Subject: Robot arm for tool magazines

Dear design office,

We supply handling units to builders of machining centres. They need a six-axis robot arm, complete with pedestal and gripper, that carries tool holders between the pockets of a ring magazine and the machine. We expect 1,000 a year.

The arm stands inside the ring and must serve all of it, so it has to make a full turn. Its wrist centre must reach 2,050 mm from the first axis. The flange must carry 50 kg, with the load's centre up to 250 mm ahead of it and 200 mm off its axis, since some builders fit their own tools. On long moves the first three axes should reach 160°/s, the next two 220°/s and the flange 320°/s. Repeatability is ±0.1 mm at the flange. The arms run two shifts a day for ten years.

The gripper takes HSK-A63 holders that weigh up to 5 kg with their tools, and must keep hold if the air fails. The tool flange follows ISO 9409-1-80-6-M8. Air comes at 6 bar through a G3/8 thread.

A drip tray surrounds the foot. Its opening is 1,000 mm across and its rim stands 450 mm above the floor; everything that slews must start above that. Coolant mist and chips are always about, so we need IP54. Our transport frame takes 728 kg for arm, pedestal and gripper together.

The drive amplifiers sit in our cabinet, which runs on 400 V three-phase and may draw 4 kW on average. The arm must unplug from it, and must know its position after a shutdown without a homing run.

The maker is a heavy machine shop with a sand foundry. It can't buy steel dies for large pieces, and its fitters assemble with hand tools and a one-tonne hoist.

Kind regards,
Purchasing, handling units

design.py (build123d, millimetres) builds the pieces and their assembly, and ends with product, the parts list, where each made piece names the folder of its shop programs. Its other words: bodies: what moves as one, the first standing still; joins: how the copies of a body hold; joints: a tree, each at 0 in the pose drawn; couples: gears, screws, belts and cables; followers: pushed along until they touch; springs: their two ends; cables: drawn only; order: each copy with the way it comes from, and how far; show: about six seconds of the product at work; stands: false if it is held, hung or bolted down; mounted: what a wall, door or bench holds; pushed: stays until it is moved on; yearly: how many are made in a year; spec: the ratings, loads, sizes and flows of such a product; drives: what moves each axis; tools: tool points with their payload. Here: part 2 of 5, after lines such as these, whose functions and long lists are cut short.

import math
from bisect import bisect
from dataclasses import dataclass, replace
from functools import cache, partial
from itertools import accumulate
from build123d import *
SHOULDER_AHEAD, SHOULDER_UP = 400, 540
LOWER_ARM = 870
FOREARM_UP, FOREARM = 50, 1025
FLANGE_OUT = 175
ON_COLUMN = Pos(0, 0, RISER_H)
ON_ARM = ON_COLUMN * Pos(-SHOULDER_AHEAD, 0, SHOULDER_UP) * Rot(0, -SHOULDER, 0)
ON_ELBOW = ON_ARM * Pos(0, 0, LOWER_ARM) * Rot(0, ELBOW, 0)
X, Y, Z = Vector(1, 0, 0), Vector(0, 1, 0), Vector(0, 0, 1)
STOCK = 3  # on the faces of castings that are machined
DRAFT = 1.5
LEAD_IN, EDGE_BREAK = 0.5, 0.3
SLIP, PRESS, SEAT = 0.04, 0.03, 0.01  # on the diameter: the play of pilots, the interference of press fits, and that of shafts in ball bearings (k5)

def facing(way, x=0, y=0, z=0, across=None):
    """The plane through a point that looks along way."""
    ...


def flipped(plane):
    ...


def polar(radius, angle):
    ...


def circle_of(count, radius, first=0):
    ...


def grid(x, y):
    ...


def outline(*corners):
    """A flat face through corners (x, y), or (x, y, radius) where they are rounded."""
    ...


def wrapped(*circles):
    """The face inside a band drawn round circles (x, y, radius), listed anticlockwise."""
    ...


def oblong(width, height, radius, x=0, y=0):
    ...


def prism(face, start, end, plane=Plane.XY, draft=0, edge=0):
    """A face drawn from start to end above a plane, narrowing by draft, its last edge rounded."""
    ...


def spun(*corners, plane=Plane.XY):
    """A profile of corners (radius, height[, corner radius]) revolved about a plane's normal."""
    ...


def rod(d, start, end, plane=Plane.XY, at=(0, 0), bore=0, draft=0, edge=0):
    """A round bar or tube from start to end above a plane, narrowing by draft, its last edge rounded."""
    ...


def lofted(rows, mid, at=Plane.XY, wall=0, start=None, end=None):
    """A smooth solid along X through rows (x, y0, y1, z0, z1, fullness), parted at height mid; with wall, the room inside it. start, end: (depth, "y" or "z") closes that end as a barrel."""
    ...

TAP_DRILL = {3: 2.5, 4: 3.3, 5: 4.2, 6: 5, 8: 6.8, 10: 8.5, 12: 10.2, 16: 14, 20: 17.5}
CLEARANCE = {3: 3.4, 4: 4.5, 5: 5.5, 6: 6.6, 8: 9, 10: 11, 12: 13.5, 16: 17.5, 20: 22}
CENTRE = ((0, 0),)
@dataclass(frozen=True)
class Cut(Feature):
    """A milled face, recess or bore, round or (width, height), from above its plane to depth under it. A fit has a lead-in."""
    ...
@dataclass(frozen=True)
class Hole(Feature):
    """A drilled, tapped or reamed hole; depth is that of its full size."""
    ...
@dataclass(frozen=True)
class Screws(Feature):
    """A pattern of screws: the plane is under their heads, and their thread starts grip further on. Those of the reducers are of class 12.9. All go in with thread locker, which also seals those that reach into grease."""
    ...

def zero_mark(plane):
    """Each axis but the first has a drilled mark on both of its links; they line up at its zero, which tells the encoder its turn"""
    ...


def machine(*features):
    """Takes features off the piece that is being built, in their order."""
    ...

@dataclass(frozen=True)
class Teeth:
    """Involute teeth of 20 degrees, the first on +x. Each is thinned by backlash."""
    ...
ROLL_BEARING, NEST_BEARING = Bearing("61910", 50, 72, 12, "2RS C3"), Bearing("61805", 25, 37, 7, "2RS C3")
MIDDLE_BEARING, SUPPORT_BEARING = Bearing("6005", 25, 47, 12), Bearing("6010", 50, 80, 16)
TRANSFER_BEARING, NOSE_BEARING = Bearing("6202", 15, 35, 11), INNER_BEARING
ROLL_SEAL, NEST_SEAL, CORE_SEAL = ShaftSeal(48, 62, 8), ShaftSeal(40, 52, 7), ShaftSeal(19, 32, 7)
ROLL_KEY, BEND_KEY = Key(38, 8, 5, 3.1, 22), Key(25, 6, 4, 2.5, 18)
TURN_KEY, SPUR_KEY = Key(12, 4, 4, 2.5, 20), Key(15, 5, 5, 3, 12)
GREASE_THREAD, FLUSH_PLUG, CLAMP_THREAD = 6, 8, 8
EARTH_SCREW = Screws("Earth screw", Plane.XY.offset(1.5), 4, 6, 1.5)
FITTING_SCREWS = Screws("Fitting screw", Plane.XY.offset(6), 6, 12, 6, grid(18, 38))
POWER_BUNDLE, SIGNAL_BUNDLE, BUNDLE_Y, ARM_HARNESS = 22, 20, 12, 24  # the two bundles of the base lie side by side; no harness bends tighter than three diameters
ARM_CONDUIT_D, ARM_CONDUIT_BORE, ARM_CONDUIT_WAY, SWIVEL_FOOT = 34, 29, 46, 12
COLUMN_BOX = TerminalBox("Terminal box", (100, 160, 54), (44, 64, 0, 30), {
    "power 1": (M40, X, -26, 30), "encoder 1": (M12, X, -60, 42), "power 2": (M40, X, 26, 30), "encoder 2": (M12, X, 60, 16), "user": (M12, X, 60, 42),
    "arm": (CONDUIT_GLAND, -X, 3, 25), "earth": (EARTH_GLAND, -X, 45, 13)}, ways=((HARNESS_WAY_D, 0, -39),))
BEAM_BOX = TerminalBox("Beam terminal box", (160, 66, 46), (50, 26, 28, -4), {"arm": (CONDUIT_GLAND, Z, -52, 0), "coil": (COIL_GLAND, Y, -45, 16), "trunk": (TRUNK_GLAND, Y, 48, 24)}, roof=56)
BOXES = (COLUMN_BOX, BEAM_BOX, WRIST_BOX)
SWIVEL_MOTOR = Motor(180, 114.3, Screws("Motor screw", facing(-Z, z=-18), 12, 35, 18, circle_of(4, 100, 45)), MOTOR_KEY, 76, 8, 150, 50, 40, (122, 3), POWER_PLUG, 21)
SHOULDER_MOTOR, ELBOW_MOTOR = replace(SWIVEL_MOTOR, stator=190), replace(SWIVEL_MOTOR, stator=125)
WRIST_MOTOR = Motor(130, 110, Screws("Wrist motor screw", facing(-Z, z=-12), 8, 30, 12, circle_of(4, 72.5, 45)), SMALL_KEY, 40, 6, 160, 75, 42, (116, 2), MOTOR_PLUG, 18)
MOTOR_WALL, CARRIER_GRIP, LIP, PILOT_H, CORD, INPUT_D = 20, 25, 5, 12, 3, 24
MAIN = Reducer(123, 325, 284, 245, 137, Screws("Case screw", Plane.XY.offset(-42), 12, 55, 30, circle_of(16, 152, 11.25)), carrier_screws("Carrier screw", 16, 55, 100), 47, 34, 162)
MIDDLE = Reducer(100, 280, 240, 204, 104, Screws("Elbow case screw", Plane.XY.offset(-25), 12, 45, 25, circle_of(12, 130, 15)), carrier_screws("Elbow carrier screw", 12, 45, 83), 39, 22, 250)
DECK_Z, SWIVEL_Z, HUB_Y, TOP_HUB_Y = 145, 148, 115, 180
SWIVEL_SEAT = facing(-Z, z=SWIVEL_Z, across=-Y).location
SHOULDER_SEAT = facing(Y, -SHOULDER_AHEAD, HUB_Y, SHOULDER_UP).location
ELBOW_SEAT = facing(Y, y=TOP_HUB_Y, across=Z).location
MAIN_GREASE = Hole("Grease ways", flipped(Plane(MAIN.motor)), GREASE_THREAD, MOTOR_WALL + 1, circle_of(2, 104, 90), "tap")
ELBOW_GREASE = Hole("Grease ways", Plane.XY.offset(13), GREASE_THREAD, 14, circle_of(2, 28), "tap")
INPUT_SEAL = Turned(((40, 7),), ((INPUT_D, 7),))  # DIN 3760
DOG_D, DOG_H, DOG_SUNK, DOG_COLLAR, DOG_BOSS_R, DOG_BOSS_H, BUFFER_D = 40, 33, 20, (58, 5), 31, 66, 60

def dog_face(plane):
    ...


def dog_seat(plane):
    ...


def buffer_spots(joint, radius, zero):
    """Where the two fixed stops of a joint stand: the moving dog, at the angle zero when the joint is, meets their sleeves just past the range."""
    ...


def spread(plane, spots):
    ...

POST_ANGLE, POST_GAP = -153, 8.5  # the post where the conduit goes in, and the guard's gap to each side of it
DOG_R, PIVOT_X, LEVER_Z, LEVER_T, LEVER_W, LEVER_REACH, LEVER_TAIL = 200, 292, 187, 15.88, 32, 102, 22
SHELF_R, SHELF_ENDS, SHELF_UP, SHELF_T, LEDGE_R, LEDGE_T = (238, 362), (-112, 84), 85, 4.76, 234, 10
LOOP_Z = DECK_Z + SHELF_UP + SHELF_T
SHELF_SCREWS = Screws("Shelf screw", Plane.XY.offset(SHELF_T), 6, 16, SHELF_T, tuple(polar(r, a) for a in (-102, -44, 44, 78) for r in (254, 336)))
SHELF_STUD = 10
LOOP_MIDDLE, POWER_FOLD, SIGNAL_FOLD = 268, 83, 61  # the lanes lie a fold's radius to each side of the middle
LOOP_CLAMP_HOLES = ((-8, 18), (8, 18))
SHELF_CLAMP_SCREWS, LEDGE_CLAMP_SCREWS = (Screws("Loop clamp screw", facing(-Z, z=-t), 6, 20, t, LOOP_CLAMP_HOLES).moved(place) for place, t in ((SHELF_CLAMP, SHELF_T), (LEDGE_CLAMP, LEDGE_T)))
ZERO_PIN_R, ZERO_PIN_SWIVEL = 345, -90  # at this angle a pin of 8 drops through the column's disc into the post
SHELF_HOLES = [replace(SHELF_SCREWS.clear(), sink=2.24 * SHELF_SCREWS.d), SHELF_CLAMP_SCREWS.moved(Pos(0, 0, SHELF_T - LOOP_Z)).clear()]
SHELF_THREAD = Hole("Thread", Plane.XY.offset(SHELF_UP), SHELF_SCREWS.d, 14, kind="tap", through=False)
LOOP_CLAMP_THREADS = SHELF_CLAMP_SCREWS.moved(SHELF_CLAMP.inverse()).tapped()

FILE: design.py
def shelf_blank():
    inner, outer = SHELF_R
    return Rot(0, 0, SHELF_ENDS[0]) * Solid.revolve(Plane.XZ * oblong(outer - inner, SHELF_T, 0, (inner + outer) / 2, SHELF_T / 2), SHELF_ENDS[1] - SHELF_ENDS[0], Axis.Z)


def make_harness_shelf():
    with BuildPart() as shelf:
        add(shelf_blank())
        machine(*SHELF_HOLES)
    return shelf.part


def make_shelf_post():
    with BuildPart() as post:
        add([prism(outline(*circle_of(6, 7.5)), 0, SHELF_UP), rod(SHELF_SCREWS.d, -SHELF_STUD, 0)])
        machine(SHELF_THREAD)
    return post.part


def make_loop_clamp():
    """It presses both bundles onto their floor; they run along x, the signal bundle on y = 0."""
    lanes = ((0, SIGNAL_BUNDLE), (POWER_FOLD - SIGNAL_FOLD, POWER_BUNDLE))
    with BuildPart() as clamp:
        add(prism(outline((-26, 0), (lanes[1][0] + 8, 0), (lanes[1][0] + 8, 26, 3), (-26, 26, 3)), -15, 15, Plane.YZ))
        add([rod(d, -15, 15, Plane.YZ, (y, d / 2)) for y, d in lanes] + [prism(oblong(50, 28, 0, 16, 0), -15, 15, Plane.YZ)], mode=Mode.SUBTRACT)
        machine(LOOP_CLAMP_THREADS)
    return clamp.part


# ---------------------------------------------------------------- column

DISC_R, DISC_LOW, DISC_UNDER, DISC_TOP = 420, 278, 294, 308
DRUM_R, DRUM_NEAR, DRUM_FAR, DRUM_WALL, RIB_T = 250, -175, 100, 13, 13
DRUM_RIBS, CORNER_RIB = (0, 45, 90, 135, 180, 225, 270, 292.5, 315, 337.5), 315
FAR_RIBS = ((90, 46), (283, 16), (315, 32))  # angle and width, behind the dog's track
# These ribs and the stops' bosses brace the reducer's seat against the swivel's moment: a tie joins each boss to the seat over its whole width, and ribs and ties end just under the seat's face
STOP_TIE, FAR_RIB_UNDER = (68, 82), 1
SEAT_R, MOTOR_ROOM_R = 170, 132
TUB_HIGH, TUB_LOW, TUB_WALL, TUB_BLEND = 440, 350, 14, 24  # the far wall and the rear lug lie low, so that arm and elbow clear them on the rear buffer
TUB_CREST = ((-230, 590), (-159, 590), (-136, 502, 110), (-25, TUB_HIGH, 200), (285, TUB_HIGH, 60), (400, TUB_LOW, 40), (480, TUB_LOW))  # seen from the side; it runs into the drum without a corner
# The drum's moment reaches reducer 1 through a thick sole under it, a collar round motor 1, and a cheek on its far side
SOLE, SOLE_SPAN = ((SEAT_R - 4, 268), (250, 268, 60), (352, 284), (372, DISC_UNDER)), (-215, 58)
WELL_WALL, CHEEK_Y = 28, (84, 113)
CHEEK = ((-160, DISC_TOP), (-50, DISC_TOP), (-50, TUB_LOW - 6), (-118, 400, 90), (-146, 520), (-160, 535))
TUB = ((-175, -172, 20), (125, -192, 190), (322, 12, 120), (442, 70, 45), (436, 370, 50), (338, 370, 25), (300, 275, 40), (85, 240, 300), (-125, 285, 45), (-170, 60, 20))
TUB_ROOM = ((-141, -148, 40), (115, -169, 170), (306, 30, 60), (352, 62, 25), (348, 268, 25), (85, 218, 310), (-112, 258, 30), (-141, 120, 60))
LUG_ROOM = oblong(52, 250, 20, 396, 220)
DRUM = facing(-Y, -SHOULDER_AHEAD, 0, SHOULDER_UP)  # heights above it count toward -y
SHOULDER_STOP_R, SHOULDER_BUFFER_Y = 204, 70
SHOULDER_BUFFERS = buffer_spots("shoulder", SHOULDER_STOP_R, -90)
SHOULDER_STOPS = spread(facing(Y, -SHOULDER_AHEAD, SHOULDER_BUFFER_Y, SHOULDER_UP), SHOULDER_BUFFERS)
SWIVEL_DOG = facing(-Z, -DOG_R, 0, SWIVEL_Z - MAIN.seat_z)
TRAY_Z, TRAY_T = 312, 6.35
TRAY_SCREWS = Screws("Tray screw", Plane.XY.offset(TRAY_Z + TRAY_T), 8, 20, TRAY_T, ((-25, 375), (165, 345), (110, 390)))
BLOCK_AT, DISC_WAY, DISC_WAY_D = (46, 395), (36, 343), 100  # the terminal box on the tray, and the harness's way through the disc under it
HARNESS_WAY = tuple(a + b for a, b in zip(BLOCK_AT, COLUMN_BOX.ways[0][1:]))
DISC_CLAMP_AT = 128  # a third clamp holds the harness up against the disc, clear of the shelf
DISC_CLAMP = Rot(0, 0, DISC_CLAMP_AT) * facing(-Z, LOOP_MIDDLE + SIGNAL_FOLD, 0, DISC_UNDER, across=Y).location
DISC_CLAMP_SCREWS = Screws("Disc clamp screw", facing(-Z, z=DISC_UNDER - DISC_TOP), 6, 25, DISC_TOP - DISC_UNDER, LOOP_CLAMP_HOLES).moved(DISC_CLAMP)
# Three slings lift it, on swivel rings in the drum's crown, the boss on the disc's rim and the rear lug; the centre of mass lies between them, and below them
LIFT_BOSSES, LIFT_LUG, LIFT_THREAD = ((15, -205), polar(378, -14)), (390, 185), 20
CROWN = facing(Z, -SHOULDER_AHEAD, 0, SHOULDER_UP + DRUM_R - 1)
DISC_CLAMPING = Hole("Clamping holes", Plane.XY.offset(DISC_TOP), 9, DISC_TOP - DISC_UNDER + 1, tuple(polar(320, a) for a in (-120, -70, -30, 115)))  # they hold it on the mill

COLUMN_CUTS = [
    Cut("Motor face", flipped(Plane(SWIVEL_SEAT * MAIN.motor)), 2 * MOTOR_ROOM_R - 6), *MAIN.housing_seat(SWIVEL_SEAT, 2 * (DOG_R + DOG_BOSS_R + 4)), MAIN_GREASE.moved(SWIVEL_SEAT), *dog_seat(SWIVEL_DOG),
    Cut("Motor face", flipped(Plane(SHOULDER_SEAT * MAIN.motor)), 2 * MOTOR_ROOM_R - 6, above=5), *MAIN.housing_seat(SHOULDER_SEAT, 2 * SEAT_R + 3), MAIN_GREASE.moved(SHOULDER_SEAT),
    *(cut for stop in SHOULDER_STOPS for cut in (dog_face(stop), *dog_seat(stop))),
    Cut("Tray pads", Plane.XY.offset(TRAY_Z), 44, at=TRAY_SCREWS.at), TRAY_SCREWS.tapped(),
    Cut("Harness way", Plane.XY.offset(DISC_TOP), DISC_WAY_D, DISC_TOP - DISC_UNDER + 8, (DISC_WAY,)),
    Hole("Lifting thread", Plane.XY.offset(DISC_TOP + 62), LIFT_THREAD, 30, LIFT_BOSSES[:1], "tap", False),
    Cut("Lifting seat", Plane.XY.offset(DISC_TOP + 2), 44, 6, LIFT_BOSSES[1:]), Hole("Lifting thread", Plane.XY.offset(DISC_TOP - 4), LIFT_THREAD, 27, LIFT_BOSSES[1:], "tap"),
    Cut("Crown face", CROWN, (80, 2 * -DRUM_NEAR)),  # it stands on this face on the mill
    Hole("Lug thread", Plane.XY.offset(TUB_LOW), LIFT_THREAD, 33, (LIFT_LUG,), "tap"),
]
LEAD_WAY_D, DRUM_WAY = 32, facing(X, -134, -100, 387)
TUB_WAY = Plane(Pos(240, 264.5, 330) * Rot(0, 0, 9) * facing(Y).location)
COLUMN_JIG = [*(Hole("Lead way", wall.offset(6), LEAD_WAY_D, 44) for wall in (TUB_WAY, DRUM_WAY)), LEDGE_CLAMP_SCREWS.clear(), DISC_CLAMP_SCREWS.clear(), zero_mark(*spread(CROWN, [(0, DRUM_FAR - 10)])),
              Hole("Crown thread", CROWN, LIFT_THREAD, 32, kind="tap", through=False),
              Hole("Zero pin hole", Plane.XY.offset(DISC_TOP), 8, DISC_TOP - DISC_UNDER + 1, (polar(ZERO_PIN_R, POST_ANGLE - ZERO_PIN_SWIVEL),), "ream")]


def drum_outline(inset=0):
    """The drum: a circle, with a corner drawn down to the disc at its rear."""
    return wrapped((0, 0, DRUM_R - inset), (DRUM_R - 26, DISC_UNDER - SHOULDER_UP + 26, 30 - inset))


@cache
def column_outside():
    seat, web = SWIVEL_Z - MAIN.seat_z, SWIVEL_Z + MAIN.length + 5
    with BuildPart() as tub:
        add(prism(outline(*TUB), DISC_LOW, TUB_CREST[0][1] + 5, draft=2))
        add(prism(outline(*TUB_CREST, (480, 700), (-230, 700)), -400, 400, Plane.XZ), mode=Mode.SUBTRACT)
        add(prism(outline((-300, DRUM_FAR - 22), (500, DRUM_FAR - 22), (500, 420), (-300, 420)), TUB_CREST[0][1] + 10, TUB_LOW, draft=5, edge=8), mode=Mode.SUBTRACT)
    with BuildPart() as blend:  # where the tub's near wall meets the disc
        add(spun((0, DISC_TOP - 2), (348, DISC_TOP - 2), (330, DISC_TOP + TUB_BLEND), (0, DISC_TOP + TUB_BLEND)))
        add(prism(outline((-175, -500), (500, -500), (500, 68), (322, 16, 120), (124, -189, 190), (-175, -169)), DISC_TOP + 60, DISC_TOP - 0.5, edge=TUB_BLEND), mode=Mode.SUBTRACT)
        add(prism(outline((-148, -400), (400, -400), (400, 40), (-148, 40)), DISC_TOP - 2, DISC_TOP + TUB_BLEND), mode=Mode.INTERSECT)
    with BuildPart() as column:
        add(spun((0, DISC_LOW), (DISC_R, DISC_LOW), (DISC_R - 1, DISC_LOW + 20, 8), (358, DISC_TOP - 4, 6), (350, DISC_TOP, 6), (0, DISC_TOP)))
        add([tub.part, blend.part])
        add(prism(outline(*TUB_ROOM), TUB_HIGH + 110, DISC_TOP, draft=2, edge=10), mode=Mode.SUBTRACT)
        add([spun((0, DISC_LOW - 1), (DISC_R - 15, DISC_LOW - 1), (DISC_R - 18, DISC_LOW + 8, 4), (352, DISC_UNDER), (0, DISC_UNDER)), prism(LUG_ROOM, DISC_LOW - 1, TUB_LOW - TUB_WALL, draft=DRAFT, edge=8)], mode=Mode.SUBTRACT)
        add(drum_outside())
        add(spun(*SOLE, (SOLE[0][0], DISC_UNDER + 2)) & prism(outline((-400, SOLE_SPAN[0]), (-60, SOLE_SPAN[0], 40), (-60, SOLE_SPAN[1]), (-400, SOLE_SPAN[1])), DISC_UNDER + 3, SOLE[0][1] - 1, draft=30))
        add([rod(2 * (MOTOR_ROOM_R + WELL_WALL), DISC_TOP - 2, TUB_LOW, draft=2, edge=4), prism(outline(*CHEEK), -CHEEK_Y[0], -CHEEK_Y[1], Plane.XZ) & prism(oblong(400, CHEEK_Y[1] - CHEEK_Y[0] - 0.2, 0, -100, sum(CHEEK_Y) / 2), DISC_TOP - 1, 540, draft=DRAFT)])
        add(rod(2 * MOTOR_ROOM_R, DISC_TOP, SHOULDER_UP + 60, draft=-2), mode=Mode.SUBTRACT)
        add(spun((0, DISC_TOP + 5), (MOTOR_ROOM_R - 10, DISC_TOP + 5), (MOTOR_ROOM_R - 6, DISC_TOP - 2), (SEAT_R + 12, DISC_UNDER + 2), (SEAT_R + 2, DISC_UNDER - 8, 10),
                 (SEAT_R + 1, LOOP_Z, 3), (LEDGE_R, LOOP_Z, 3), (LEDGE_R - 0.3, LOOP_Z - LEDGE_T, 3), (SEAT_R + 0.2, LOOP_Z - LEDGE_T, 3), (SEAT_R, seat - STOCK), (MAIN.room / 2, seat - STOCK), (MAIN.room / 2 - 1.6, web, 3), (0, web)))
        add(rod(SWIVEL_MOTOR.pilot - 6, web - 1, DISC_TOP + 6, draft=-2), mode=Mode.SUBTRACT)
        add(prism(wrapped((-DOG_R, 0, DOG_BOSS_R + 1), (-SEAT_R + 8, 0, DOG_BOSS_R - 4)), DISC_UNDER + 2, seat - STOCK, draft=DRAFT))
        add([rod(34, DISC_LOW + 10, TRAY_Z + STOCK, at=p, draft=3) for p in TRAY_SCREWS.at])
        add([rod(56, DISC_TOP - 4, DISC_TOP + 62, at=LIFT_BOSSES[0], draft=3, edge=5), rod(64, DISC_LOW, DISC_TOP + 2, at=LIFT_BOSSES[1], draft=3, edge=3)])
        add(prism(oblong(72, 44, 0, *LIFT_LUG), TUB_LOW - TUB_WALL + 1, TUB_LOW - 32, draft=5))
    return column.part


def drum_outside():
    with BuildPart() as drum:
        add(prism(drum_outline(), -DRUM_FAR, -DRUM_NEAR, DRUM, edge=5))
    return drum.part


@cache
def drum_rooms():
    """The ribbed pockets round motor 2 on the near side; the reducer's room and the dog's track on the far side."""
    face, rib_top = -HUB_Y - MAIN.motor.position.Z, FAR_RIB_UNDER - HUB_Y - MAIN.seat_z
    with BuildSketch() as pockets:
        add(drum_outline(DRUM_WALL))
        with Locations([Rot(0, 0, angle) * Pos(DRUM_R) for angle in DRUM_RIBS]):
            Rectangle(2 * DRUM_R, RIB_T, mode=Mode.SUBTRACT)
        with Locations((0, DRUM_R)):
            Rectangle(46, 2 * DRUM_R, mode=Mode.SUBTRACT)
        Circle(MOTOR_ROOM_R - 20, mode=Mode.SUBTRACT)
        beside = lambda v, angle: Vector(v).dot(Vector(polar(1, angle))) > MOTOR_ROOM_R and abs(Vector(v).dot(Vector(polar(1, angle + 90)))) < 24
        fillet([v for v in pockets.vertices() if any(beside(v, angle) for angle in DRUM_RIBS if angle != CORNER_RIB)], 9)
    with BuildPart() as near:
        add([prism(f, face + STOCK, -DRUM_NEAR, DRUM) for f in pockets.faces()])
        add(spun((0, face + STOCK), (MOTOR_ROOM_R, face + STOCK), (MOTOR_ROOM_R, face + 60), (DRUM_R - DRUM_WALL - 12, -DRUM_NEAR - 6), (DRUM_R - DRUM_WALL - 12, -DRUM_NEAR + 1), (0, -DRUM_NEAR + 1), plane=DRUM))
    with BuildPart() as far:
        add(prism(drum_outline(DRUM_WALL), -DRUM_FAR - 1, face - 12, DRUM, edge=8))
        add(rod(2 * SEAT_R, face, -HUB_Y - MAIN.seat_z - STOCK, DRUM), mode=Mode.SUBTRACT)
        for x, y in SHOULDER_BUFFERS:  # each stop's boss is ribbed to the drum's wall and to the reducer's seat
            add(prism(wrapped((x, -y, DOG_BOSS_R), (1.25 * x, -1.25 * y, 10)), face, -SHOULDER_BUFFER_Y - STOCK, DRUM), mode=Mode.SUBTRACT)
            add(prism(wrapped((x, -y, STOP_TIE[0] / 2), (0.7 * x, -0.7 * y, STOP_TIE[1] / 2)), face, rib_top, DRUM), mode=Mode.SUBTRACT)
        for angle, width in FAR_RIBS:
            add(prism(Rot(0, 0, angle) * oblong(DRUM_R, width, 0, SEAT_R - 8 + DRUM_R / 2), face, rib_top, DRUM), mode=Mode.SUBTRACT)
        add([rod(MAIN.room, -DRUM_FAR, face - MOTOR_WALL, DRUM, edge=3), rod(SHOULDER_MOTOR.pilot - 6, 0, face + STOCK + 1, DRUM)])
    return [near.part, far.part]


@cache
def cast_column():
    with BuildPart() as column:
        add(column_outside())
        add(drum_rooms(), mode=Mode.SUBTRACT)
    return column.part


def make_column():
    with BuildPart() as column:
        add(cast_column())
        machine(DISC_CLAMPING, *COLUMN_CUTS, *COLUMN_JIG)
    return column.part


# ---------------------------------------------------------------- lower arm

ARM_WALL, ARM_PARTING, HUB_R, TOP_HUB_R = 10, 222, 188, 140
ARM_ROWS = [(-HUB_R, -HUB_R, HUB_R, 121, 262, (3.5, 6)), (70, -185, 185, 121, 263, (3.5, 6)), (220, -176, 176, 122, 266, (3.5, 7)), (400, -167, 167, 130, 272, (3.5, 7)),
            (580, -156, 156, 164, 284, (3.5, 6)), (730, -144, 144, 186, 293, (3.5, 5)), (LOWER_ARM + TOP_HUB_R, -TOP_HUB_R, TOP_HUB_R, 186, 295, (3.5, 5))]
# The swivel bends and twists the arm across its hubs. So each carrier's seat lies in a thick floor, which reaches both side walls and the dog's rib and runs out behind it, and the side walls thicken toward the hubs
HUB_FLOOR, FLOOR_BLEND, FLOOR_RUN_OUTS, SCREW_LAND = 34, 18, (140, 70), 50
HUB_FLARE = 15  # the lower hub's boss spreads into the wall, behind the drum
ARM_SIDE_WALLS = (14, 14, 12, ARM_WALL, ARM_WALL, 20, 20)  # at each row
ARM_CORE_ROWS = [(x, y0 + side - ARM_WALL, y1 - side + ARM_WALL, *rest) for (x, y0, y1, *rest), side in zip(ARM_ROWS, ARM_SIDE_WALLS)]
ARM_ALONG = Plane((0, 0, 0), x_dir=Z, z_dir=Y)
HUB_COVERS = (facing(Y, y=268, across=Rot(0, 30, 0).x_axis.direction), facing(Y, y=300, z=LOWER_ARM, across=-X))
HUB_OPENING, HUB_COVER_D, HUB_COVER_T = 234, 268, 6.35
HUB_COVER_SCREWS = Screws("Hub cover screw", Plane.XY.offset(HUB_COVER_T), 6, 16, HUB_COVER_T, circle_of(6, 125))
ELBOW_STOP_R = 175
ARM_DOGS = (facing(-Y, 0, HUB_Y, SHOULDER_STOP_R), facing(-Y, 0, TOP_HUB_Y - 10, LOWER_ARM - ELBOW_STOP_R))
DOG_RIB_T = 16
DOG_RIBS = (((HUB_R, 0), (HUB_R, -42), (40, 4 - DOG_BOSS_H, 60)),  # one half of each rib that takes a dog's moment to both side walls; the upper one curls round them to the far wall
            ((HUB_R, 0), (HUB_R, -130), (50, -130), (110, -90, 20), (110, 4 - DOG_BOSS_H, 15)))
ARM_SEATS = (ON_ARM.inverse() * ON_COLUMN * SHOULDER_SEAT, ON_ARM.inverse() * ON_ELBOW * ELBOW_SEAT)
# A clamp of DIN 3015, group 3, holds the harness on a pad inside the near wall, so that each half takes the twist of one joint
ARM_PAD, ARM_CLAMP_UP, ARM_SCREW_Y = facing(Y, -32, 150, 350), 26, 128
ARM_CLAMP_SCREWS = Screws("Arm clamp screw", flipped(ARM_PAD.offset(ARM_SCREW_Y - ARM_PAD.origin.Y)), 6, 35, ARM_PAD.origin.Y - ARM_SCREW_Y, ((-16.5, 0), (16.5, 0)))
ARM_THREADS = [Hole("Accessory thread", face, FLUSH_PLUG, 14, kind="tap") for face in (facing(Vector(polar(1, -40)), 162, 146, 340, across=Z), facing(X, 163.5, 180, 448))]  # plugged flush
ARM_JIG = [*ARM_THREADS, zero_mark(facing(-Y, 0, 123, DRUM_R + 12)), zero_mark(facing(Z, 0, 215, LOWER_ARM + TOP_HUB_R - 1))]
ARM_CUTS = [
    *MAIN.link_seat(ARM_SEATS[0]), *MIDDLE.link_seat(ARM_SEATS[1]), Cut("Grease seats", ELBOW_GREASE.plane, 20, at=ELBOW_GREASE.at).moved(ARM_SEATS[1]), ELBOW_GREASE.moved(ARM_SEATS[1]),
    *(cut for dog in ARM_DOGS for cut in (dog_face(dog), *dog_seat(dog))),
    *(cut for face in HUB_COVERS for cut in (Cut("Cover face", face, HUB_COVER_D + 16), HUB_COVER_SCREWS.moved(face.location).tapped())), ARM_CLAMP_SCREWS.sunk(4), ARM_CLAMP_SCREWS.clear(),
]


def arm_loft(rows, wall=0):
    return lofted(rows, ARM_PARTING, ARM_ALONG, wall, (HUB_R, "z"), (TOP_HUB_R, "z"))


@cache
def arm_outside():
    with BuildPart() as arm:
        add(arm_loft(ARM_ROWS))
        for reducer, seat, cover, dog in zip((MAIN, MIDDLE), ARM_SEATS, HUB_COVERS, ARM_DOGS):
            add(rod(reducer.carrier + 28, 24, -LIP, Plane(seat), draft=3, edge=2))
            add(rod(HUB_COVER_D + 2, ARM_PARTING + 2 - cover.origin.Y, STOCK, cover, draft=DRAFT))
            add(rod(2 * DOG_BOSS_R + 4, -26, STOCK, dog, draft=4))
        add(rod(MAIN.carrier + 26 + 2 * HUB_FLARE, HUB_FLARE, 0, Plane(ARM_SEATS[0]), draft=45))
    return arm.part


def hub_floor(rim, reach, run_out):
    """Above a carrier's face: flat under its screws, thicker from its rim out to the dog."""
    seat = CARRIER_GRIP + STOCK
    return spun((rim - SCREW_LAND - 3, 0), (reach + run_out, 0), (reach, HUB_FLOOR), (rim + FLOOR_BLEND, HUB_FLOOR), (rim, seat, 20), (rim - SCREW_LAND, seat))


@cache
def arm_room():
    with BuildPart() as room:
        add(arm_loft(ARM_CORE_ROWS, ARM_WALL))
        for reducer, seat, cover, dog, rib, run_out in zip((MAIN, MIDDLE), ARM_SEATS, HUB_COVERS, ARM_DOGS, DOG_RIBS, FLOOR_RUN_OUTS):
            add(rod(HUB_OPENING, ARM_PARTING + 6 - cover.origin.Y, 40, cover))
            add(seat * hub_floor(reducer.carrier / 2, abs(dog.origin.Z - seat.position.Z), run_out), mode=Mode.SUBTRACT)
            add(rod(2 * DOG_BOSS_R, 0, -DOG_BOSS_H, dog, draft=7, edge=10), mode=Mode.SUBTRACT)
            add(prism(outline(*rib, *((-x, *rest) for x, *rest in rib[::-1])), -DOG_RIB_T / 2, DOG_RIB_T / 2, Plane(dog.location * Plane.XZ.location)), mode=Mode.SUBTRACT)
        add(prism(oblong(64, 44, 12), -20, 0, ARM_PAD, draft=10), mode=Mode.SUBTRACT)
    return room.part


@cache
def cast_lower_arm():
    with BuildPart() as arm:
        add(arm_outside())
        add(arm_room(), mode=Mode.SUBTRACT)
    return arm.part


def make_lower_arm():
    with BuildPart() as arm:
        add(cast_lower_arm())
        machine(*ARM_CUTS, *ARM_JIG)
    return arm.part


ARM_CLAMP_THREADS = ARM_CLAMP_SCREWS.moved(ARM_PAD.location.inverse()).tapped()


def make_arm_clamp():
    """The harness runs along y."""
    with BuildPart() as clamp:
        add(prism(oblong(50, 30, 4), 0, ARM_CLAMP_UP + 18, edge=2))
        add(rod(ARM_HARNESS, -15, 15, facing(Y, z=ARM_CLAMP_UP)), mode=Mode.SUBTRACT)
        machine(ARM_CLAMP_THREADS)
    return clamp.part


def make_hub_cover():
    with BuildPart() as cover:
        add(rod(HUB_COVER_D, 0, HUB_COVER_T, bore=ARM_CONDUIT_WAY))
        machine(*HUB_COVER_HOLES)
    return cover.part


HUB_EARTH = facing(-Z, 0, -70, across=Y).location
HUB_COVER_HOLES = [HUB_COVER_SCREWS.clear(), *(pattern.tapped(HUB_COVER_T + 1) for pattern in (FITTING_SCREWS.moved(Pos(0, 0, HUB_COVER_T)), EARTH_SCREW.moved(HUB_EARTH)))]

# ---------------------------------------------------------------- elbow housing

NOSE_X, NOSE_R, GEAR_FLOOR_X, PLATE_T = -470, 95, 126, 20
CASE_X, PLATE_X = GEAR_FLOOR_X - 14, GEAR_FLOOR_X + 102
MOTOR_X = PLATE_X + PLATE_T
ELBOW_WALL, SCOOP_Y = 9, -64
SHAFTS = facing(X, z=FOREARM_UP)  # heights above it count rearward along the forearm line
BEAM_ALONG = Plane((0, 0, 0), x_dir=X, z_dir=-Y)
BEAM_ROWS = [(NOSE_X - STOCK, FOREARM_UP - NOSE_R - 1, FOREARM_UP + NOSE_R + 1, -NOSE_R - 1, NOSE_R + 1, 2), (-432, -46, 146, -96, 96, 2.1), (-382, -50, 158, -94, 94, 3.4),
             (-295, -62, 166, -94, 94, 5), (-170, -94, 175, -95, 95, 6), (-70, -118, 182, -96, 96, 6), (CASE_X + 8, -122, 196, -98, 98, 6)]
SCOOP = ((-280, -170), (CASE_X, -170), (CASE_X, 240), (60, 240), (-80, 122, 60))
MOTOR_PAD = oblong(184, 184, 30)
GEAR_CASE = ((110, 0, 0), (94, 240, 32), (0, 244, 200), (-94, 240, 32), (-110, 0, 0), (-94, -236, 32), (0, -240, 200), (94, -236, 32))
PLATE_SCREWS = Screws("Plate screw", SHAFTS.offset(MOTOR_X), 8, 35, PLATE_T, grid(86, 100) + grid(78, 205))
PLATE_DOWELS, PLATE_DOWEL = ((84, 152), (-84, -152)), (8, 20)
ROLL_BEARING_X, ROLL_SEAT_X = GEAR_FLOOR_X - 18, NOSE_X - 20
ROLL_SEAT = facing(-X, ROLL_SEAT_X, 0, FOREARM_UP).location
ROLL_CASE_D, ROLL_FLANGE_D = 150, 190
FOREARM_HOLES = circle_of(12, 87, 15)  # alike at both ends of the forearm, so that a driver reaches the roll case's screws through the wrist's flange
ROLL_CASE_SCREWS = Screws("Roll case screw", Plane.XY.offset(-6), 8, 30, 14, FOREARM_HOLES)
# The first stage of axes 4 and 5: a pinion that passes the motor's pilot hole and runs in a bearing in the case's floor, an idler on a pin, and a wheel. At 3000 rpm their teeth run at 6.3 m/s
PINION, TRANSFER, WHEEL = Teeth(2, 20), Teeth(2, 45), Teeth(2, 40)
TRANSFER_AT, TRANSFER_PIN_D, TRANSFER_FACE_X = circle_of(2, WHEEL.pitch_r + TRANSFER.pitch_r, 90), 20, GEAR_FLOOR_X - 2
MOTOR_STEP = WHEEL.pitch_r + 2 * TRANSFER.pitch_r + PINION.pitch_r
PINION_AT, NOSE_BEARING_X = circle_of(2, MOTOR_STEP, 90), GEAR_FLOOR_X - NOSE_BEARING.width
ROLL_SEAL_X, FLOOR_BOSS_X = ROLL_BEARING_X - ROLL_SEAL.width - 1, 94
TRANSFER_COLLAR, TRANSFER_SUNK = (44, 6), 10
TRANSFER_THREADS = Hole("Pin threads", SHAFTS.offset(TRANSFER_FACE_X - TRANSFER_SUNK), 8, TRANSFER_FACE_X - TRANSFER_SUNK - FLOOR_BOSS_X + 1, TRANSFER_AT, "tap")
ELBOW_SEAT_Y = TOP_HUB_Y + MIDDLE.seat_z
ELBOW_MOTOR_Y, ELBOW_FLOOR_Y, ELBOW_FLOOR_T = TOP_HUB_Y - MIDDLE.motor_behind, TOP_HUB_Y - MIDDLE.length - 5, 12
ELBOW_BUFFERS = buffer_spots("elbow", ELBOW_STOP_R, 90)
ELBOW_STOPS = spread(facing(Y, y=ELBOW_SEAT_Y), ELBOW_BUFFERS)
TERMINAL_PADS = (facing(Y, -320, 97, 84), facing(-Z, CASE_X + 56, 0, FOREARM_UP - 234, across=Y))
# The upper conduit comes back through the lower arm's plane here, in the middle of the sector that the arm never sweeps
CROSSING = (TERMINAL_PADS[0].location * BEAM_BOX.port("arm").plane.location).position
PEEP, PEEP_D, PEEP_LIP = facing(-Y, -350, -96, FOREARM_UP), 90, 5  # the capped hole in the beam's near side, through which the shafts are looked at
ELBOW_CUTS = [
    Cut("Cap face", PEEP, PEEP_D + 26, above=5), Cut("Cap bore", PEEP, PEEP_D, 18, above=5, fit=True),
    Cut("Motor face", facing(-Y, y=ELBOW_MOTOR_Y), (196, 196), above=5), *MIDDLE.housing_seat(ELBOW_SEAT, 2 * (ELBOW_STOP_R + DOG_BOSS_R + 4)), Cut("Seal seat", facing(Y, y=ELBOW_FLOOR_Y), INPUT_SEAL.outside[0][0], 8, above=1, fit=True),
    Cut("Shaft way", facing(Y, y=ELBOW_FLOOR_Y), INPUT_D + 6, ELBOW_FLOOR_T + 1, above=0), *(cut for stop in ELBOW_STOPS for cut in dog_seat(stop)),
    Cut("Nose face", flipped(SHAFTS.offset(NOSE_X)), 2 * NOSE_R + 14), Cut("Reducer bore", flipped(SHAFTS.offset(NOSE_X)), ROLL_CASE_D, 34, fit=True), ROLL_CASE_SCREWS.moved(ROLL_SEAT).tapped(),
    Cut("Plate face", SHAFTS.offset(PLATE_X), (240, 510)), PLATE_SCREWS.tapped(), Hole("Dowel holes", SHAFTS.offset(PLATE_X), PLATE_DOWEL[0], PLATE_DOWEL[1] / 2, PLATE_DOWELS, "ream", False),
    Cut("Bearing seat", SHAFTS.offset(GEAR_FLOOR_X), ROLL_BEARING.seat, GEAR_FLOOR_X - ROLL_BEARING_X, above=2, fit=True),
    Cut("Side pad", TERMINAL_PADS[0], (180, 78)), Cut("Terminal pad", TERMINAL_PADS[1], (230, 150)), *(box.screws.moved(pad.location).tapped(wall) for box, pad, wall in zip(BOXES[1:], TERMINAL_PADS, (17, 0))),
    Cut("Seal seat", SHAFTS.offset(ROLL_BEARING_X), ROLL_SEAL.seat, ROLL_BEARING_X - ROLL_SEAL_X, above=0.5, fit=True),
    Cut("Pin faces", SHAFTS.offset(TRANSFER_FACE_X), TRANSFER_COLLAR[0] + 2, at=TRANSFER_AT, above=3),
    *(Cut("Pin seat", seat, TRANSFER_PIN_D, TRANSFER_SUNK, above=1, fit=True) for seat in spread(SHAFTS.offset(TRANSFER_FACE_X), TRANSFER_AT)), TRANSFER_THREADS,
    *(Cut("Pinion bearing seat", seat, NOSE_BEARING.seat, NOSE_BEARING.width + 2, above=4, fit=True) for seat in spread(SHAFTS.offset(GEAR_FLOOR_X), PINION_AT)),
]

ELBOW_JIG = [zero_mark(facing(Z, 0, ELBOW_SEAT_Y - 12, MIDDLE.flange / 2 + 11)), zero_mark(facing(Z, NOSE_X + 30, 0, FOREARM_UP + NOSE_R + 1))]


def scoop(grow=0):
    return prism(Face(outline(*SCOOP).outer_wire().offset_2d(12 + grow)), 120, -SCOOP_Y - grow, Plane.XZ, draft=8)


@cache
def elbow_outside():
    far = facing(Y, across=X)  # its y is the housing's -z
    with BuildPart() as beam:
        add(lofted(BEAM_ROWS, 0, BEAM_ALONG))
        add(scoop(), mode=Mode.SUBTRACT)
    with BuildPart() as case:
        add(prism(outline(*GEAR_CASE), CASE_X - 10, PLATE_X + STOCK, SHAFTS))
        add(prism(outline((CASE_X - 4, 0), (CASE_X, -90, 30), (CASE_X + 26, -116), (400, -116), (400, 116), (CASE_X + 26, 116), (CASE_X, 90, 30)), -300, 400), mode=Mode.INTERSECT)
    with BuildPart() as elbow:
        add([beam.part, case.part])
        add([rod(MIDDLE.flange + 28, 0, ELBOW_SEAT_Y + STOCK, far, draft=DRAFT), rod(MIDDLE.flange + 28, 0, -24, far, draft=55), prism(MOTOR_PAD, SCOOP_Y + 6, ELBOW_MOTOR_Y - STOCK, far, draft=DRAFT)])
        add([prism(wrapped((x, y, DOG_BOSS_R + 2), (0.78 * x, 0.78 * y, DOG_BOSS_R - 6)), ELBOW_SEAT_Y - DOG_BOSS_H, ELBOW_SEAT_Y + STOCK, far, draft=DRAFT) for x, y in ELBOW_BUFFERS])
        add(rod(MIDDLE.room + 1, ELBOW_SEAT_Y + STOCK + 1, ELBOW_FLOOR_Y, far, draft=1.2, edge=3), mode=Mode.SUBTRACT)
        add([prism(oblong(168, 74, 10), -26, STOCK, TERMINAL_PADS[0], draft=3), rod(PEEP_D + 20, -10, STOCK, PEEP, draft=10)])
    return elbow.part


@cache
def elbow_room():
    with BuildPart() as room:
        add(lofted(BEAM_ROWS, 0, BEAM_ALONG, ELBOW_WALL))
        add([scoop(ELBOW_WALL), rod(400, NOSE_X - 10, NOSE_X + 36, SHAFTS), rod(400, ROLL_BEARING_X - 6, 300, SHAFTS), rod(MIDDLE.room + 24, ELBOW_FLOOR_Y - ELBOW_FLOOR_T, 200, facing(Y)),
             prism(MOTOR_PAD, -100, ELBOW_MOTOR_Y + MOTOR_WALL, facing(Y)), *(rod(2 * DOG_BOSS_R, 0, -DOG_BOSS_H, stop, draft=7, edge=10) for stop in ELBOW_STOPS)], mode=Mode.SUBTRACT)
        add([rod(d, GEAR_FLOOR_X, FLOOR_BOSS_X, SHAFTS, at, edge=3) for d, at in ((ROLL_SEAL.seat + 22, CENTRE[0]), *((30, at) for at in TRANSFER_AT))], mode=Mode.SUBTRACT)
        add([rod(ELBOW_MOTOR.pilot - 6, ELBOW_MOTOR_Y - 30, 0, facing(Y)), rod(PEEP_D - 2 * STOCK, -30, 10, PEEP)])
        add([rod(ROLL_CASE_D - 2 * STOCK, NOSE_X - 10, NOSE_X + 40, SHAFTS), rod(ROLL_BEARING.outside - 8, ROLL_BEARING_X + STOCK, GEAR_FLOOR_X + 1, SHAFTS), rod(ROLL_SEAL.seat - 8, FLOOR_BOSS_X - 1, GEAR_FLOOR_X, SHAFTS)])
        add(prism(outline((68, -218, 60), (68, -80, 20), (97, -40, 40), (97, 40, 40), (68, 80, 20), (68, 218, 60), (-68, 218, 60), (-68, 80, 20), (-97, 40, 40), (-97, -40, 40), (-68, -80, 20), (-68, -218, 60)),
                  PLATE_X + 10, GEAR_FLOOR_X, SHAFTS, edge=4))
        add(prism(outline((99, 0), (85, 230, 24), (-85, 230, 24), (-99, 0), (-85, -216, 24), (85, -216, 24)), PLATE_X - 26, GEAR_FLOOR_X, SHAFTS, edge=12))
    return room.part


@cache
def cast_elbow_housing():
    with BuildPart() as elbow:
        add(elbow_outside())
        add(elbow_room(), mode=Mode.SUBTRACT)
    return elbow.part


def make_elbow_housing():
    with BuildPart() as elbow:
        add(cast_elbow_housing())
        machine(*ELBOW_CUTS, *ELBOW_JIG)
    return elbow.part


# The motor plate lies on z = 0; its y is up
PLATE_MOTORS = [Pos(0, k * MOTOR_STEP, PLATE_T) * flipped(Plane.XY).location * Rot(0, 0, 180) for k in (1, -1, 0)]  # roll, bend, turn
PLATE_GREASE = Hole("Grease ways", Plane.XY.offset(PLATE_T), GREASE_THREAD, PLATE_T + 1, circle_of(2, 86), "tap")
PLATE_VENT = replace(PLATE_GREASE, name="Vent", at=((52, MOTOR_STEP / 2),))  # its valve keeps filling and warming from pressing on the seals
PLATE_CUTS = [
    Cut("Joint face", flipped(Plane.XY), (240, 510)), Cut("Motor face", Plane.XY.offset(PLATE_T), (240, 510)),
    *(cut for place in PLATE_MOTORS for cut in WRIST_MOTOR.seat(place, PLATE_T)), PLATE_SCREWS.moved(SHAFTS.offset(PLATE_X).location.inverse()).clear(), PLATE_GREASE, PLATE_VENT,
    Hole("Dowel holes", flipped(Plane.XY), PLATE_DOWEL[0], PLATE_DOWEL[1] / 2 + 1, tuple((x, -y) for x, y in PLATE_DOWELS), "ream", False, unreamed=0),
]


def cast_motor_plate():
    with BuildPart() as plate:
        add(prism(outline(*GEAR_CASE), -STOCK, PLATE_T + STOCK, draft=DRAFT))
        add([rod(WRIST_MOTOR.pilot - 8, -STOCK, PLATE_T + STOCK, at=(0, k * MOTOR_STEP), draft=-2) for k in (-1, 0, 1)], mode=Mode.SUBTRACT)
    return plate.part


def make_motor_plate():
    with BuildPart() as plate:
        add(cast_motor_plate())
        machine(*PLATE_CUTS)
    return plate.part


# ---------------------------------------------------------------- forearm: z runs forward from the carrier of reducer 4

WRIST_FACE_X, WRIST_R, SPIGOT_D, SPIGOT_H, SPIGOT_PLAY = 180, 97, 120, 5, 0.1
TUBE_L, TUBE_FLANGE_T, TUBE_R, TUBE_WALL, TUBE_END, TUBE_LIP = FOREARM + ROLL_SEAT_X - WRIST_FACE_X, 14, 78, 8, 24, 4
ROLL_CARRIER_D, ROLL_LENGTH = 130, 62
ROLL_CARRIER_SCREWS = Screws("Roll carrier screw", facing(-Z, z=8 - ROLL_LENGTH), 8, 70, ROLL_LENGTH - 8, circle_of(8, 48))
WRIST_SCREWS = Screws("Wrist screw", facing(-Z, z=TUBE_L - TUBE_FLANGE_T), 8, 30, TUBE_FLANGE_T, FOREARM_HOLES)
TUBE_BANDS = (70, 180)
TUBE_CLAMPS = [facing(X, TUBE_R + 5, 0, z, across=Z) for z in (TUBE_BANDS[1], TUBE_BANDS[1] + 70)]
TUBE_CUTS = [
    Cut("Rear face", facing(-Z, z=-TUBE_LIP), 2 * TUBE_R + 10), Cut("Carrier recess", facing(-Z, z=-TUBE_LIP), ROLL_CARRIER_D, TUBE_LIP, fit=True),
    Cut("Bearing seat", facing(-Z), MIDDLE_BEARING.tight_seat, MIDDLE_BEARING.width, above=TUBE_LIP + STOCK + 1, fit=True), ROLL_CARRIER_SCREWS.tapped(TUBE_END + 1),
]
TUBE_JIG = [Hole("Wrist screw holes", Plane.XY.offset(TUBE_L), CLEARANCE[8], TUBE_FLANGE_T + 1, WRIST_SCREWS.at), *(Hole("Clamp thread", p, CLAMP_THREAD, 15, kind="tap") for p in TUBE_CLAMPS),
            zero_mark(facing(-Y, 0, -TUBE_R, 14))]
TUBE_BACK = TUBE_L - TUBE_FLANGE_T


def parted_disc(d, start, end):
    """A disc along z with draft on both faces, from a parting at x = 0."""
    r, lean = d / 2 + 1, d / 100
    return rod(d, start - lean, end + lean) & prism(outline((-r, start), (0, start - lean), (r, start), (r, end), (0, end + lean), (-r, end)), -d, d, Plane.XZ)


@cache
def forearm_outside():
    r, stock = TUBE_R, STOCK - 1
    bands = [p for z in TUBE_BANDS for p in ((r, z - 22), (r + 1, z - 18), (r + 1, z + 18), (r, z + 22))]
    with BuildPart() as forearm:
        add([parted_disc(2 * r, -TUBE_LIP - stock, TUBE_END), spun((0, TUBE_END), (r, TUBE_END), *bands, (r, TUBE_BACK), (0, TUBE_BACK))])
        add([parted_disc(2 * (WRIST_R + STOCK), TUBE_BACK - stock, TUBE_L + stock), parted_disc(SPIGOT_D + 2 * STOCK, TUBE_L, TUBE_L + SPIGOT_H + stock)])
        add([rod(24, -9, 0, pad, draft=6) for pad in TUBE_CLAMPS])
    return forearm.part


def forearm_room():
    r, throat = TUBE_R - TUBE_WALL, MIDDLE_BEARING.outside / 2 - STOCK
    return spun((0, -20), (throat, -20), (throat, TUBE_END), (r, TUBE_END, 8), (r, TUBE_BACK - 6, 12), (SPIGOT_D / 2 - 8, TUBE_BACK + 4), (SPIGOT_D / 2 - 8, TUBE_L + 20), (0, TUBE_L + 20))


def make_forearm():
    r, spigot, tip = WRIST_R, (SPIGOT_D - SPIGOT_PLAY) / 2, TUBE_L + SPIGOT_H
    with BuildPart() as forearm:
        add(forearm_outside())
        add(forearm_room(), mode=Mode.SUBTRACT)
        add(spun((0, tip), (spigot - LEAD_IN, tip), (spigot, tip - LEAD_IN), (spigot, TUBE_L), (r - LEAD_IN, TUBE_L), (r, TUBE_L - LEAD_IN), (r, TUBE_BACK + LEAD_IN), (r - LEAD_IN, TUBE_BACK),
                 (TUBE_R + 0.5, TUBE_BACK), (TUBE_R + 0.5, TUBE_BACK - 5), (r + 10, TUBE_BACK - 5), (r + 10, tip + 10), (0, tip + 10)), mode=Mode.SUBTRACT)
        machine(*TUBE_CUTS, *TUBE_JIG)
    return forearm.part


# ---------------------------------------------------------------- wrist body and swinging housing: the origin is the wrist centre

BODY_NEAR, BODY_FAR, BODY_R, NECK_R, FORK_GAP = -54, 48, 54, 43, 3
SLEEVE_X, SLEEVE_D, SLEEVE_SEAT_X = 150, 66, 100
SLEEVE_SCREWS = Screws("Sleeve screw", facing(X, SLEEVE_X + 8), 6, 20, 8, circle_of(4, 42, 45))
BEND_SEAT = facing(Y, y=BODY_NEAR).location
BEND_LENGTH, BEND_PILOT_D, BEND_CASE_D, BEND_FLANGE_D = 55, 62, 128, 168
BEND_CARRIER_SCREWS = Screws("Bend carrier screw", facing(-Z, z=8 - BEND_LENGTH), 8, 60, BEND_LENGTH - 8, circle_of(6, 43, 30))
CARTRIDGE_D, CARTRIDGE_FLANGE_T = 42, 7
CARTRIDGE_SCREWS = Screws("Cartridge screw", Plane.XY.offset(BODY_FAR + CARTRIDGE_FLANGE_T), 5, 16, CARTRIDGE_FLANGE_T, tuple(polar(33, a) for a in (90, 135, 225, 270, 45, 315)))
FRONT_FLANGE_Y = BODY_FAR + FORK_GAP + 7  # the front cartridge's pocket keeps a floor over the open fork
FRONT_SCREWS = replace(CARTRIDGE_SCREWS, name="Front cartridge screw", plane=Plane.XY.offset(FRONT_FLANGE_Y + CARTRIDGE_FLANGE_T), at=CARTRIDGE_SCREWS.at[:4])
CROSS_X = -90
CROSS_AXES = (facing(Y), facing(Y, CROSS_X))  # heights above them count as y
CHEEK_ROWS = [(108, -124, 96, -16, 16, 3), (130, -122, 96, -38, 38, 2.8), (152, -110, 95, -62, 62, 2.4), (WRIST_FACE_X, -92, 92, -76, 76, 2)]
BODY_CUTS = [
    Cut("Rear face", facing(X, WRIST_FACE_X), 2 * WRIST_R + 12), Cut("Spigot recess", facing(X, WRIST_FACE_X), SPIGOT_D, WRIST_FACE_X - SLEEVE_X, fit=True),
    Cut("Sleeve bore", facing(X, SLEEVE_X), SLEEVE_D, SLEEVE_X - SLEEVE_SEAT_X + 1, above=1, fit=True), SLEEVE_SCREWS.tapped(), WRIST_SCREWS.moved(Pos(FOREARM, 0, -FOREARM_UP) * ROLL_SEAT).tapped(),
    Cut("Reducer face", facing(-Y, y=BODY_NEAR), 2 * BODY_R + 10), Cut("Reducer pilot", facing(-Y, y=BODY_NEAR), BEND_PILOT_D, 11, fit=True), BEND_CARRIER_SCREWS.moved(BEND_SEAT).tapped(),
    Cut("Cartridge face", facing(Y, y=BODY_FAR), 2 * BODY_R + 10), Cut("Cartridge bore", facing(Y, y=BODY_FAR), CARTRIDGE_D, 20, fit=True), CARTRIDGE_SCREWS.moved(CROSS_AXES[0].location).tapped(),
]
BODY_GREASE = [Hole("Grease way", facing(s * Z, 70, 0, s * NECK_R), FLUSH_PLUG, 9, kind="tap") for s in (1, -1)]  # inlet and outlet, plugged flush
BODY_MARK = zero_mark(facing(Y, 126, 95.5))


@cache
def wrist_body_outside():
    with BuildPart() as body:
        add(rod(2 * BODY_R, BODY_NEAR - STOCK, BODY_FAR + STOCK, facing(Y)))
        add(spun((0, 20), (NECK_R, 20), (NECK_R, 118, 20), (66, 141, 30), (WRIST_R, 163, 8), (WRIST_R, WRIST_FACE_X + STOCK), (0, WRIST_FACE_X + STOCK), plane=facing(X)))
        add(lofted(CHEEK_ROWS, 0, start=(10, "y")) & prism(outline((CHEEK_ROWS[0][0] + 0.5, 0), (115, -90), (200, -90), (200, 90), (115, 90)), -150, 150, Plane.XZ))
    return body.part


def wrist_body_room():
    with BuildPart() as room:
        add(spun((0, BODY_NEAR - 10), (BEND_PILOT_D / 2 - STOCK, BODY_NEAR - 10), (BEND_PILOT_D / 2 - STOCK, BODY_NEAR + 10), (33, BODY_NEAR + 10), (33, 29, 3), (CARTRIDGE_D / 2 - STOCK, 29),
                 (CARTRIDGE_D / 2 - STOCK, BODY_FAR + 10), (0, BODY_FAR + 10), plane=facing(Y)))
        add(spun((0, 12), (32, 12, 3), (35, 30), (35, SLEEVE_SEAT_X), (SLEEVE_D / 2 - STOCK, SLEEVE_SEAT_X), (SLEEVE_D / 2 - STOCK, SLEEVE_X + STOCK), (SPIGOT_D / 2 - STOCK, SLEEVE_X + STOCK, 3),
                 (SPIGOT_D / 2 - STOCK, WRIST_FACE_X + 10), (0, WRIST_FACE_X + 10), plane=facing(X)))
    return room.part


@cache
def cast_wrist_body():
    with BuildPart() as body:
        add(wrist_body_outside())
        add(wrist_body_room(), mode=Mode.SUBTRACT)
    return body.part


def make_wrist_body():
    with BuildPart() as body:
        add(cast_wrist_body())
        machine(*BODY_CUTS, *BODY_GREASE, BODY_MARK)
    return body.part


FORK_NEAR, FORK_FAR, BOSS_R, HEAD_X, HEAD_R = -98, 77, 93, -140, 73
HEAD_ROWS = [(HEAD_X - STOCK, -HEAD_R, HEAD_R, -HEAD_R, HEAD_R, 2), (-120, -72, 72, -73, 78, 2.3), (-80, -77, 77, -73, 88, 3.2), (-30, -87, 87, -73, 93, 4), (90, -90, 90, -73, 94, 4)]
FORK_ROOM = ((130, -130), (130, 130), (-112, 130), (-112, 68, 10), (-100, 60, 20), (-57, 0, 14), (-100, -60, 20), (-112, -68, 10), (-112, -130))
TURN_SEAT = facing(-X, HEAD_X - 17).location
TURN_LENGTH, TURN_CASE_D, TURN_FLANGE_D, TURN_CARRIER_D = 38, 112, 140, 92
TURN_CASE_SCREWS = Screws("Turn case screw", Plane.XY.offset(-5), 6, 25, 12, circle_of(6, 64, 30))
BEND_CASE_SCREWS = Screws("Bend case screw", facing(-Y, y=FORK_NEAR - 28), 6, 40, 28, circle_of(8, 77, 22.5))
SPUR, IDLER = Teeth(1.5, 32, 1, 14, 0.04), Teeth(1.5, 38, 0, 12, 0.04)
IDLER_AT = (CROSS_X / 2, math.sqrt((SPUR.pitch_r + IDLER.pitch_r) ** 2 - (CROSS_X / 2) ** 2))
IDLER_PIN_D, IDLER_PIN_DEEP = 12, 16
GEAR_COVER, GEAR_COVER_H = ((0, 0, 72), (-116, 38, 22), (-116, -38, 22)), 27
GEAR_COVER_SCREWS = Screws("Gear cover screw", Plane.XY.offset(GEAR_COVER_H - 8), 5, 30, GEAR_COVER_H - 8, ((52, 31), (52, -31), (-8, 61), (-8, -61), (-116, 46), (-116, -46)))
FAR_FACE = facing(Y, y=FORK_FAR)
HEAD_CUTS = [
    Cut("Reducer face", facing(-Y, y=FORK_NEAR), 2 * BOSS_R + 10), Cut("Reducer bore", facing(-Y, y=FORK_NEAR), BEND_CASE_D, BODY_NEAR - FORK_NEAR - 2, fit=True), BEND_CASE_SCREWS.tapped(),
    Cut("Cover face", FAR_FACE, (240, 170), at=((-35, 0),)), Cut("Bearing seat", FAR_FACE, SUPPORT_BEARING.seat, FORK_FAR - BODY_FAR - 2, fit=True),
    Cut("Cartridge pocket", FAR_FACE, SUPPORT_BEARING.seat, FORK_FAR - FRONT_FLANGE_Y, ((CROSS_X, 0),)),
    Cut("Cartridge bore", CROSS_AXES[1].offset(FRONT_FLANGE_Y), CARTRIDGE_D, FRONT_FLANGE_Y - 8, above=FORK_FAR + STOCK - FRONT_FLANGE_Y, fit=True),
    FRONT_SCREWS.moved(CROSS_AXES[1].location).tapped(), GEAR_COVER_SCREWS.moved(FAR_FACE.location).tapped(), Hole("Idler pin hole", FAR_FACE, IDLER_PIN_D, IDLER_PIN_DEEP + 1, (IDLER_AT,), "ream", False),
    Cut("Front face", facing(-X, HEAD_X), 2 * HEAD_R + 30), Cut("Reducer bore", facing(-X, HEAD_X), TURN_CASE_D, 8, fit=True), Cut("Reducer room", facing(-X, HEAD_X), TURN_CARRIER_D, TURN_LENGTH - 16),
    TURN_CASE_SCREWS.moved(TURN_SEAT).tapped(),
]
HEAD_PLUGS = Hole("Grease ways", facing(-Y, CROSS_X - 15, -85), FLUSH_PLUG, 16, ((0, 11), (0, -11)), "tap", False)  # to the front mitre pair, plugged flush
HEAD_GREASE = [HEAD_PLUGS, replace(HEAD_PLUGS, d=TAP_DRILL[FLUSH_PLUG], depth=70, kind="drill", through=True)]
HEAD_MARK = zero_mark(facing(Z, HEAD_X + 8, 0, HEAD_R - 0.5))


@cache
def head_outside():
    with BuildPart() as head:
        add(lofted(HEAD_ROWS, 0, BEAM_ALONG, end=(90, "z")))
        add(rod(2 * BOSS_R + 2, -BODY_NEAR, STOCK - FORK_NEAR, facing(-Y), draft=DRAFT))
        add(prism(wrapped(*((x, y, r + 2) for x, y, r in GEAR_COVER)), BODY_FAR + FORK_GAP, FORK_FAR + STOCK, facing(Y), draft=DRAFT))
        add(prism(wrapped(*((x, y, r + 2) for x, y, r in GEAR_COVER)), BODY_FAR + FORK_GAP, 0, facing(Y)))
    return head.part


def head_room():
    with BuildPart() as room:
        add(prism(outline(*FORK_ROOM), BODY_NEAR - FORK_GAP, BODY_FAR + FORK_GAP, facing(Y)))
        add([rod(BEND_CASE_D - 2 * STOCK, FORK_NEAR - 10, BODY_NEAR, facing(Y)), rod(SUPPORT_BEARING.outside - 2 * STOCK, BODY_FAR, FORK_FAR + 10, facing(Y))])
    # The front mitres' grease room ends in a cone, 6 inside the flanks of the fork's wedge
    return [room.part, spun((0, 68), (5, 68, 3), (23, 81, 4), (23, 121), (TURN_CARRIER_D / 2 - STOCK, 121, 3), (TURN_CARRIER_D / 2 - STOCK, 10 - HEAD_X), (0, 10 - HEAD_X), plane=facing(-X))]


@cache
def cast_swinging_housing():
    with BuildPart() as head:
        add(head_outside())
        add(head_room(), mode=Mode.SUBTRACT)
    return head.part


def make_swinging_housing():
    with BuildPart() as head:
        add(cast_swinging_housing())
        machine(*HEAD_CUTS, *HEAD_GREASE, HEAD_MARK)
    return head.part


# The gear cover lies on z = 0, over the three spur gears
GEAR_ROOM = ((0, 0, 34), (*IDLER_AT, 33), (CROSS_X, 0, 31))
GEAR_COVER_GREASE = Hole("Grease ways", Plane.XY.offset(GEAR_COVER_H), GREASE_THREAD, 8, (IDLER_AT, (CROSS_X, 0)), "tap")
COVER_CLAMP = Hole("Clamp thread", facing(Z, -56, -45, GEAR_COVER_H, across=-X), CLAMP_THREAD, 10, kind="tap", through=False)
STAY_T, STAY_HOLES, STAY_OUT = 3.04, ((-122, -24), (-122, 24)), 14  # the stay that holds the feed-through's ring, so far in front of the tool flange
STAY_SCREWS = Screws("Stay screw", Plane.XY.offset(GEAR_COVER_H + STAY_T), 6, 12, STAY_T, (*STAY_HOLES, (-FLANGE_OUT - STAY_OUT, 0)))
GEAR_COVER_CUTS = [Cut("Joint face", flipped(Plane.XY), (240, 170), at=((-35, 0),)), GEAR_COVER_SCREWS.sunk(10), GEAR_COVER_SCREWS.clear(), GEAR_COVER_GREASE, COVER_CLAMP,
                   replace(STAY_SCREWS, at=STAY_HOLES).tapped(), zero_mark(facing(Z, 58, 0, GEAR_COVER_H))]


def cast_gear_cover():
    with BuildPart() as cover:
        add(prism(wrapped(*GEAR_COVER), -STOCK, GEAR_COVER_H, draft=2, edge=6))
        add(prism(wrapped(*GEAR_ROOM), -STOCK, GEAR_COVER_H - 7, draft=2, edge=2), mode=Mode.SUBTRACT)
    return cover.part


def make_gear_cover():
    with BuildPart() as cover:
        add(cast_gear_cover())
        machine(*GEAR_COVER_CUTS)
    return cover.part


# The dished cover of reducer 5 stands on z = 0, the fork's near face
DISH_H, DISH_R, DISH_DEEP, BEND_FLANGE_T = 42, 68, 17, 12
DISH_OUTSIDE = [(BOSS_R - 2, 0.5), (BOSS_R - 1, 1.5), (BOSS_R - 1, DISH_H - 16), (BOSS_R - 4, DISH_H - 5), (BOSS_R - 11, DISH_H)]
DISH_HOLLOW = [(DISH_R, DISH_H), (DISH_R - 9, DISH_H - DISH_DEEP)]
DISH_INSIDE = [(BEND_FLANGE_D / 2 + 0.6, 0.5), (BEND_FLANGE_D / 2 + 0.1, 1), (BEND_FLANGE_D / 2 + 0.1, BEND_FLANGE_T), (60, BEND_FLANGE_T), (60, BEND_FLANGE_T + 6)]
DISH_SEAT = facing(-Y, y=FORK_NEAR).location
DISH_CUTS = [BEND_CASE_SCREWS.moved(DISH_SEAT.inverse()).sunk(15), BEND_CASE_SCREWS.moved(DISH_SEAT.inverse()).clear(),
             Cut("Dimples", Plane.XY.offset(DISH_H - DISH_DEEP), 14, 2, ((-27, 11), (-36, -30)), above=1)]


def make_dished_cover():
    with BuildPart() as cover:
        add(spun(*DISH_OUTSIDE, *DISH_HOLLOW, (0, DISH_HOLLOW[-1][1]), (0, DISH_INSIDE[-1][1]), *DISH_INSIDE[::-1]))
        machine(*DISH_CUTS)
    return cover.part


# ---------------------------------------------------------------- the three concentric shafts and their gears: z is the elbow's x

ROLL_TEETH, BEND_TEETH = (replace(WHEEL, start=GEAR_FLOOR_X + gap, end=GEAR_FLOOR_X + gap + 14) for gap in (8, 26))
# Each wheel holds the next shaft's bearing, and a seal between that and the gear case; the coupling's keyways are filled with sealant
NEST_SEAL_X = (ROLL_TEETH.end - NEST_SEAL.width, BEND_TEETH.end + 11)
NEST_X = tuple(x - 3 - NEST_BEARING.width for x in NEST_SEAL_X)
NEST_BORES = [((33, x), (NEST_BEARING.seat, x + NEST_BEARING.width), (44, seal), (NEST_SEAL.seat, seal + NEST_SEAL.width)) for x, seal in zip(NEST_X, NEST_SEAL_X)]
SHAFT_END, FLOAT = MOTOR_X - WRIST_MOTOR.shaft, 2  # the roll wheel's bearing locates all three shafts; motor 6 and the wrist's gears leave their ends this room
ROLL_SHAFT, BEND_SHAFT, TURN_SHAFT = (ROLL_SEAT_X + 50, NEST_X[0] - 2), (112 - FOREARM, NEST_X[1] - 4), (42 - FOREARM, SHAFT_END - FLOAT)  # from the front to the rear
ROLL_STOCK, BEND_STOCK, TURN_STOCK = (38.1, 4.8), (25.4, 3.6), (12.7, 0)  # diameter and wall
ROLL_KEYS, BEND_KEYS, TURN_KEYS = ((ends[0] + 17, ends[1] - key.length / 2 - 3) for ends, key in ((ROLL_SHAFT, ROLL_KEY), (BEND_SHAFT, BEND_KEY), (TURN_SHAFT, TURN_KEY)))
# Each inner shaft is tight only at its rear end. The bend shaft slides in the forearm's bearing, and is relieved on the way there
BEND_RELIEF, TURN_JOURNAL = BEND_KEY.shaft - 0.4, TURN_KEY.shaft - SLIP
ROLL_JOURNAL = ROLL_KEY.shaft + PRESS / 2  # a light fit, since it lies under a bearing
ROLL_STEPS = ((ROLL_JOURNAL, ROLL_SHAFT[1]),)
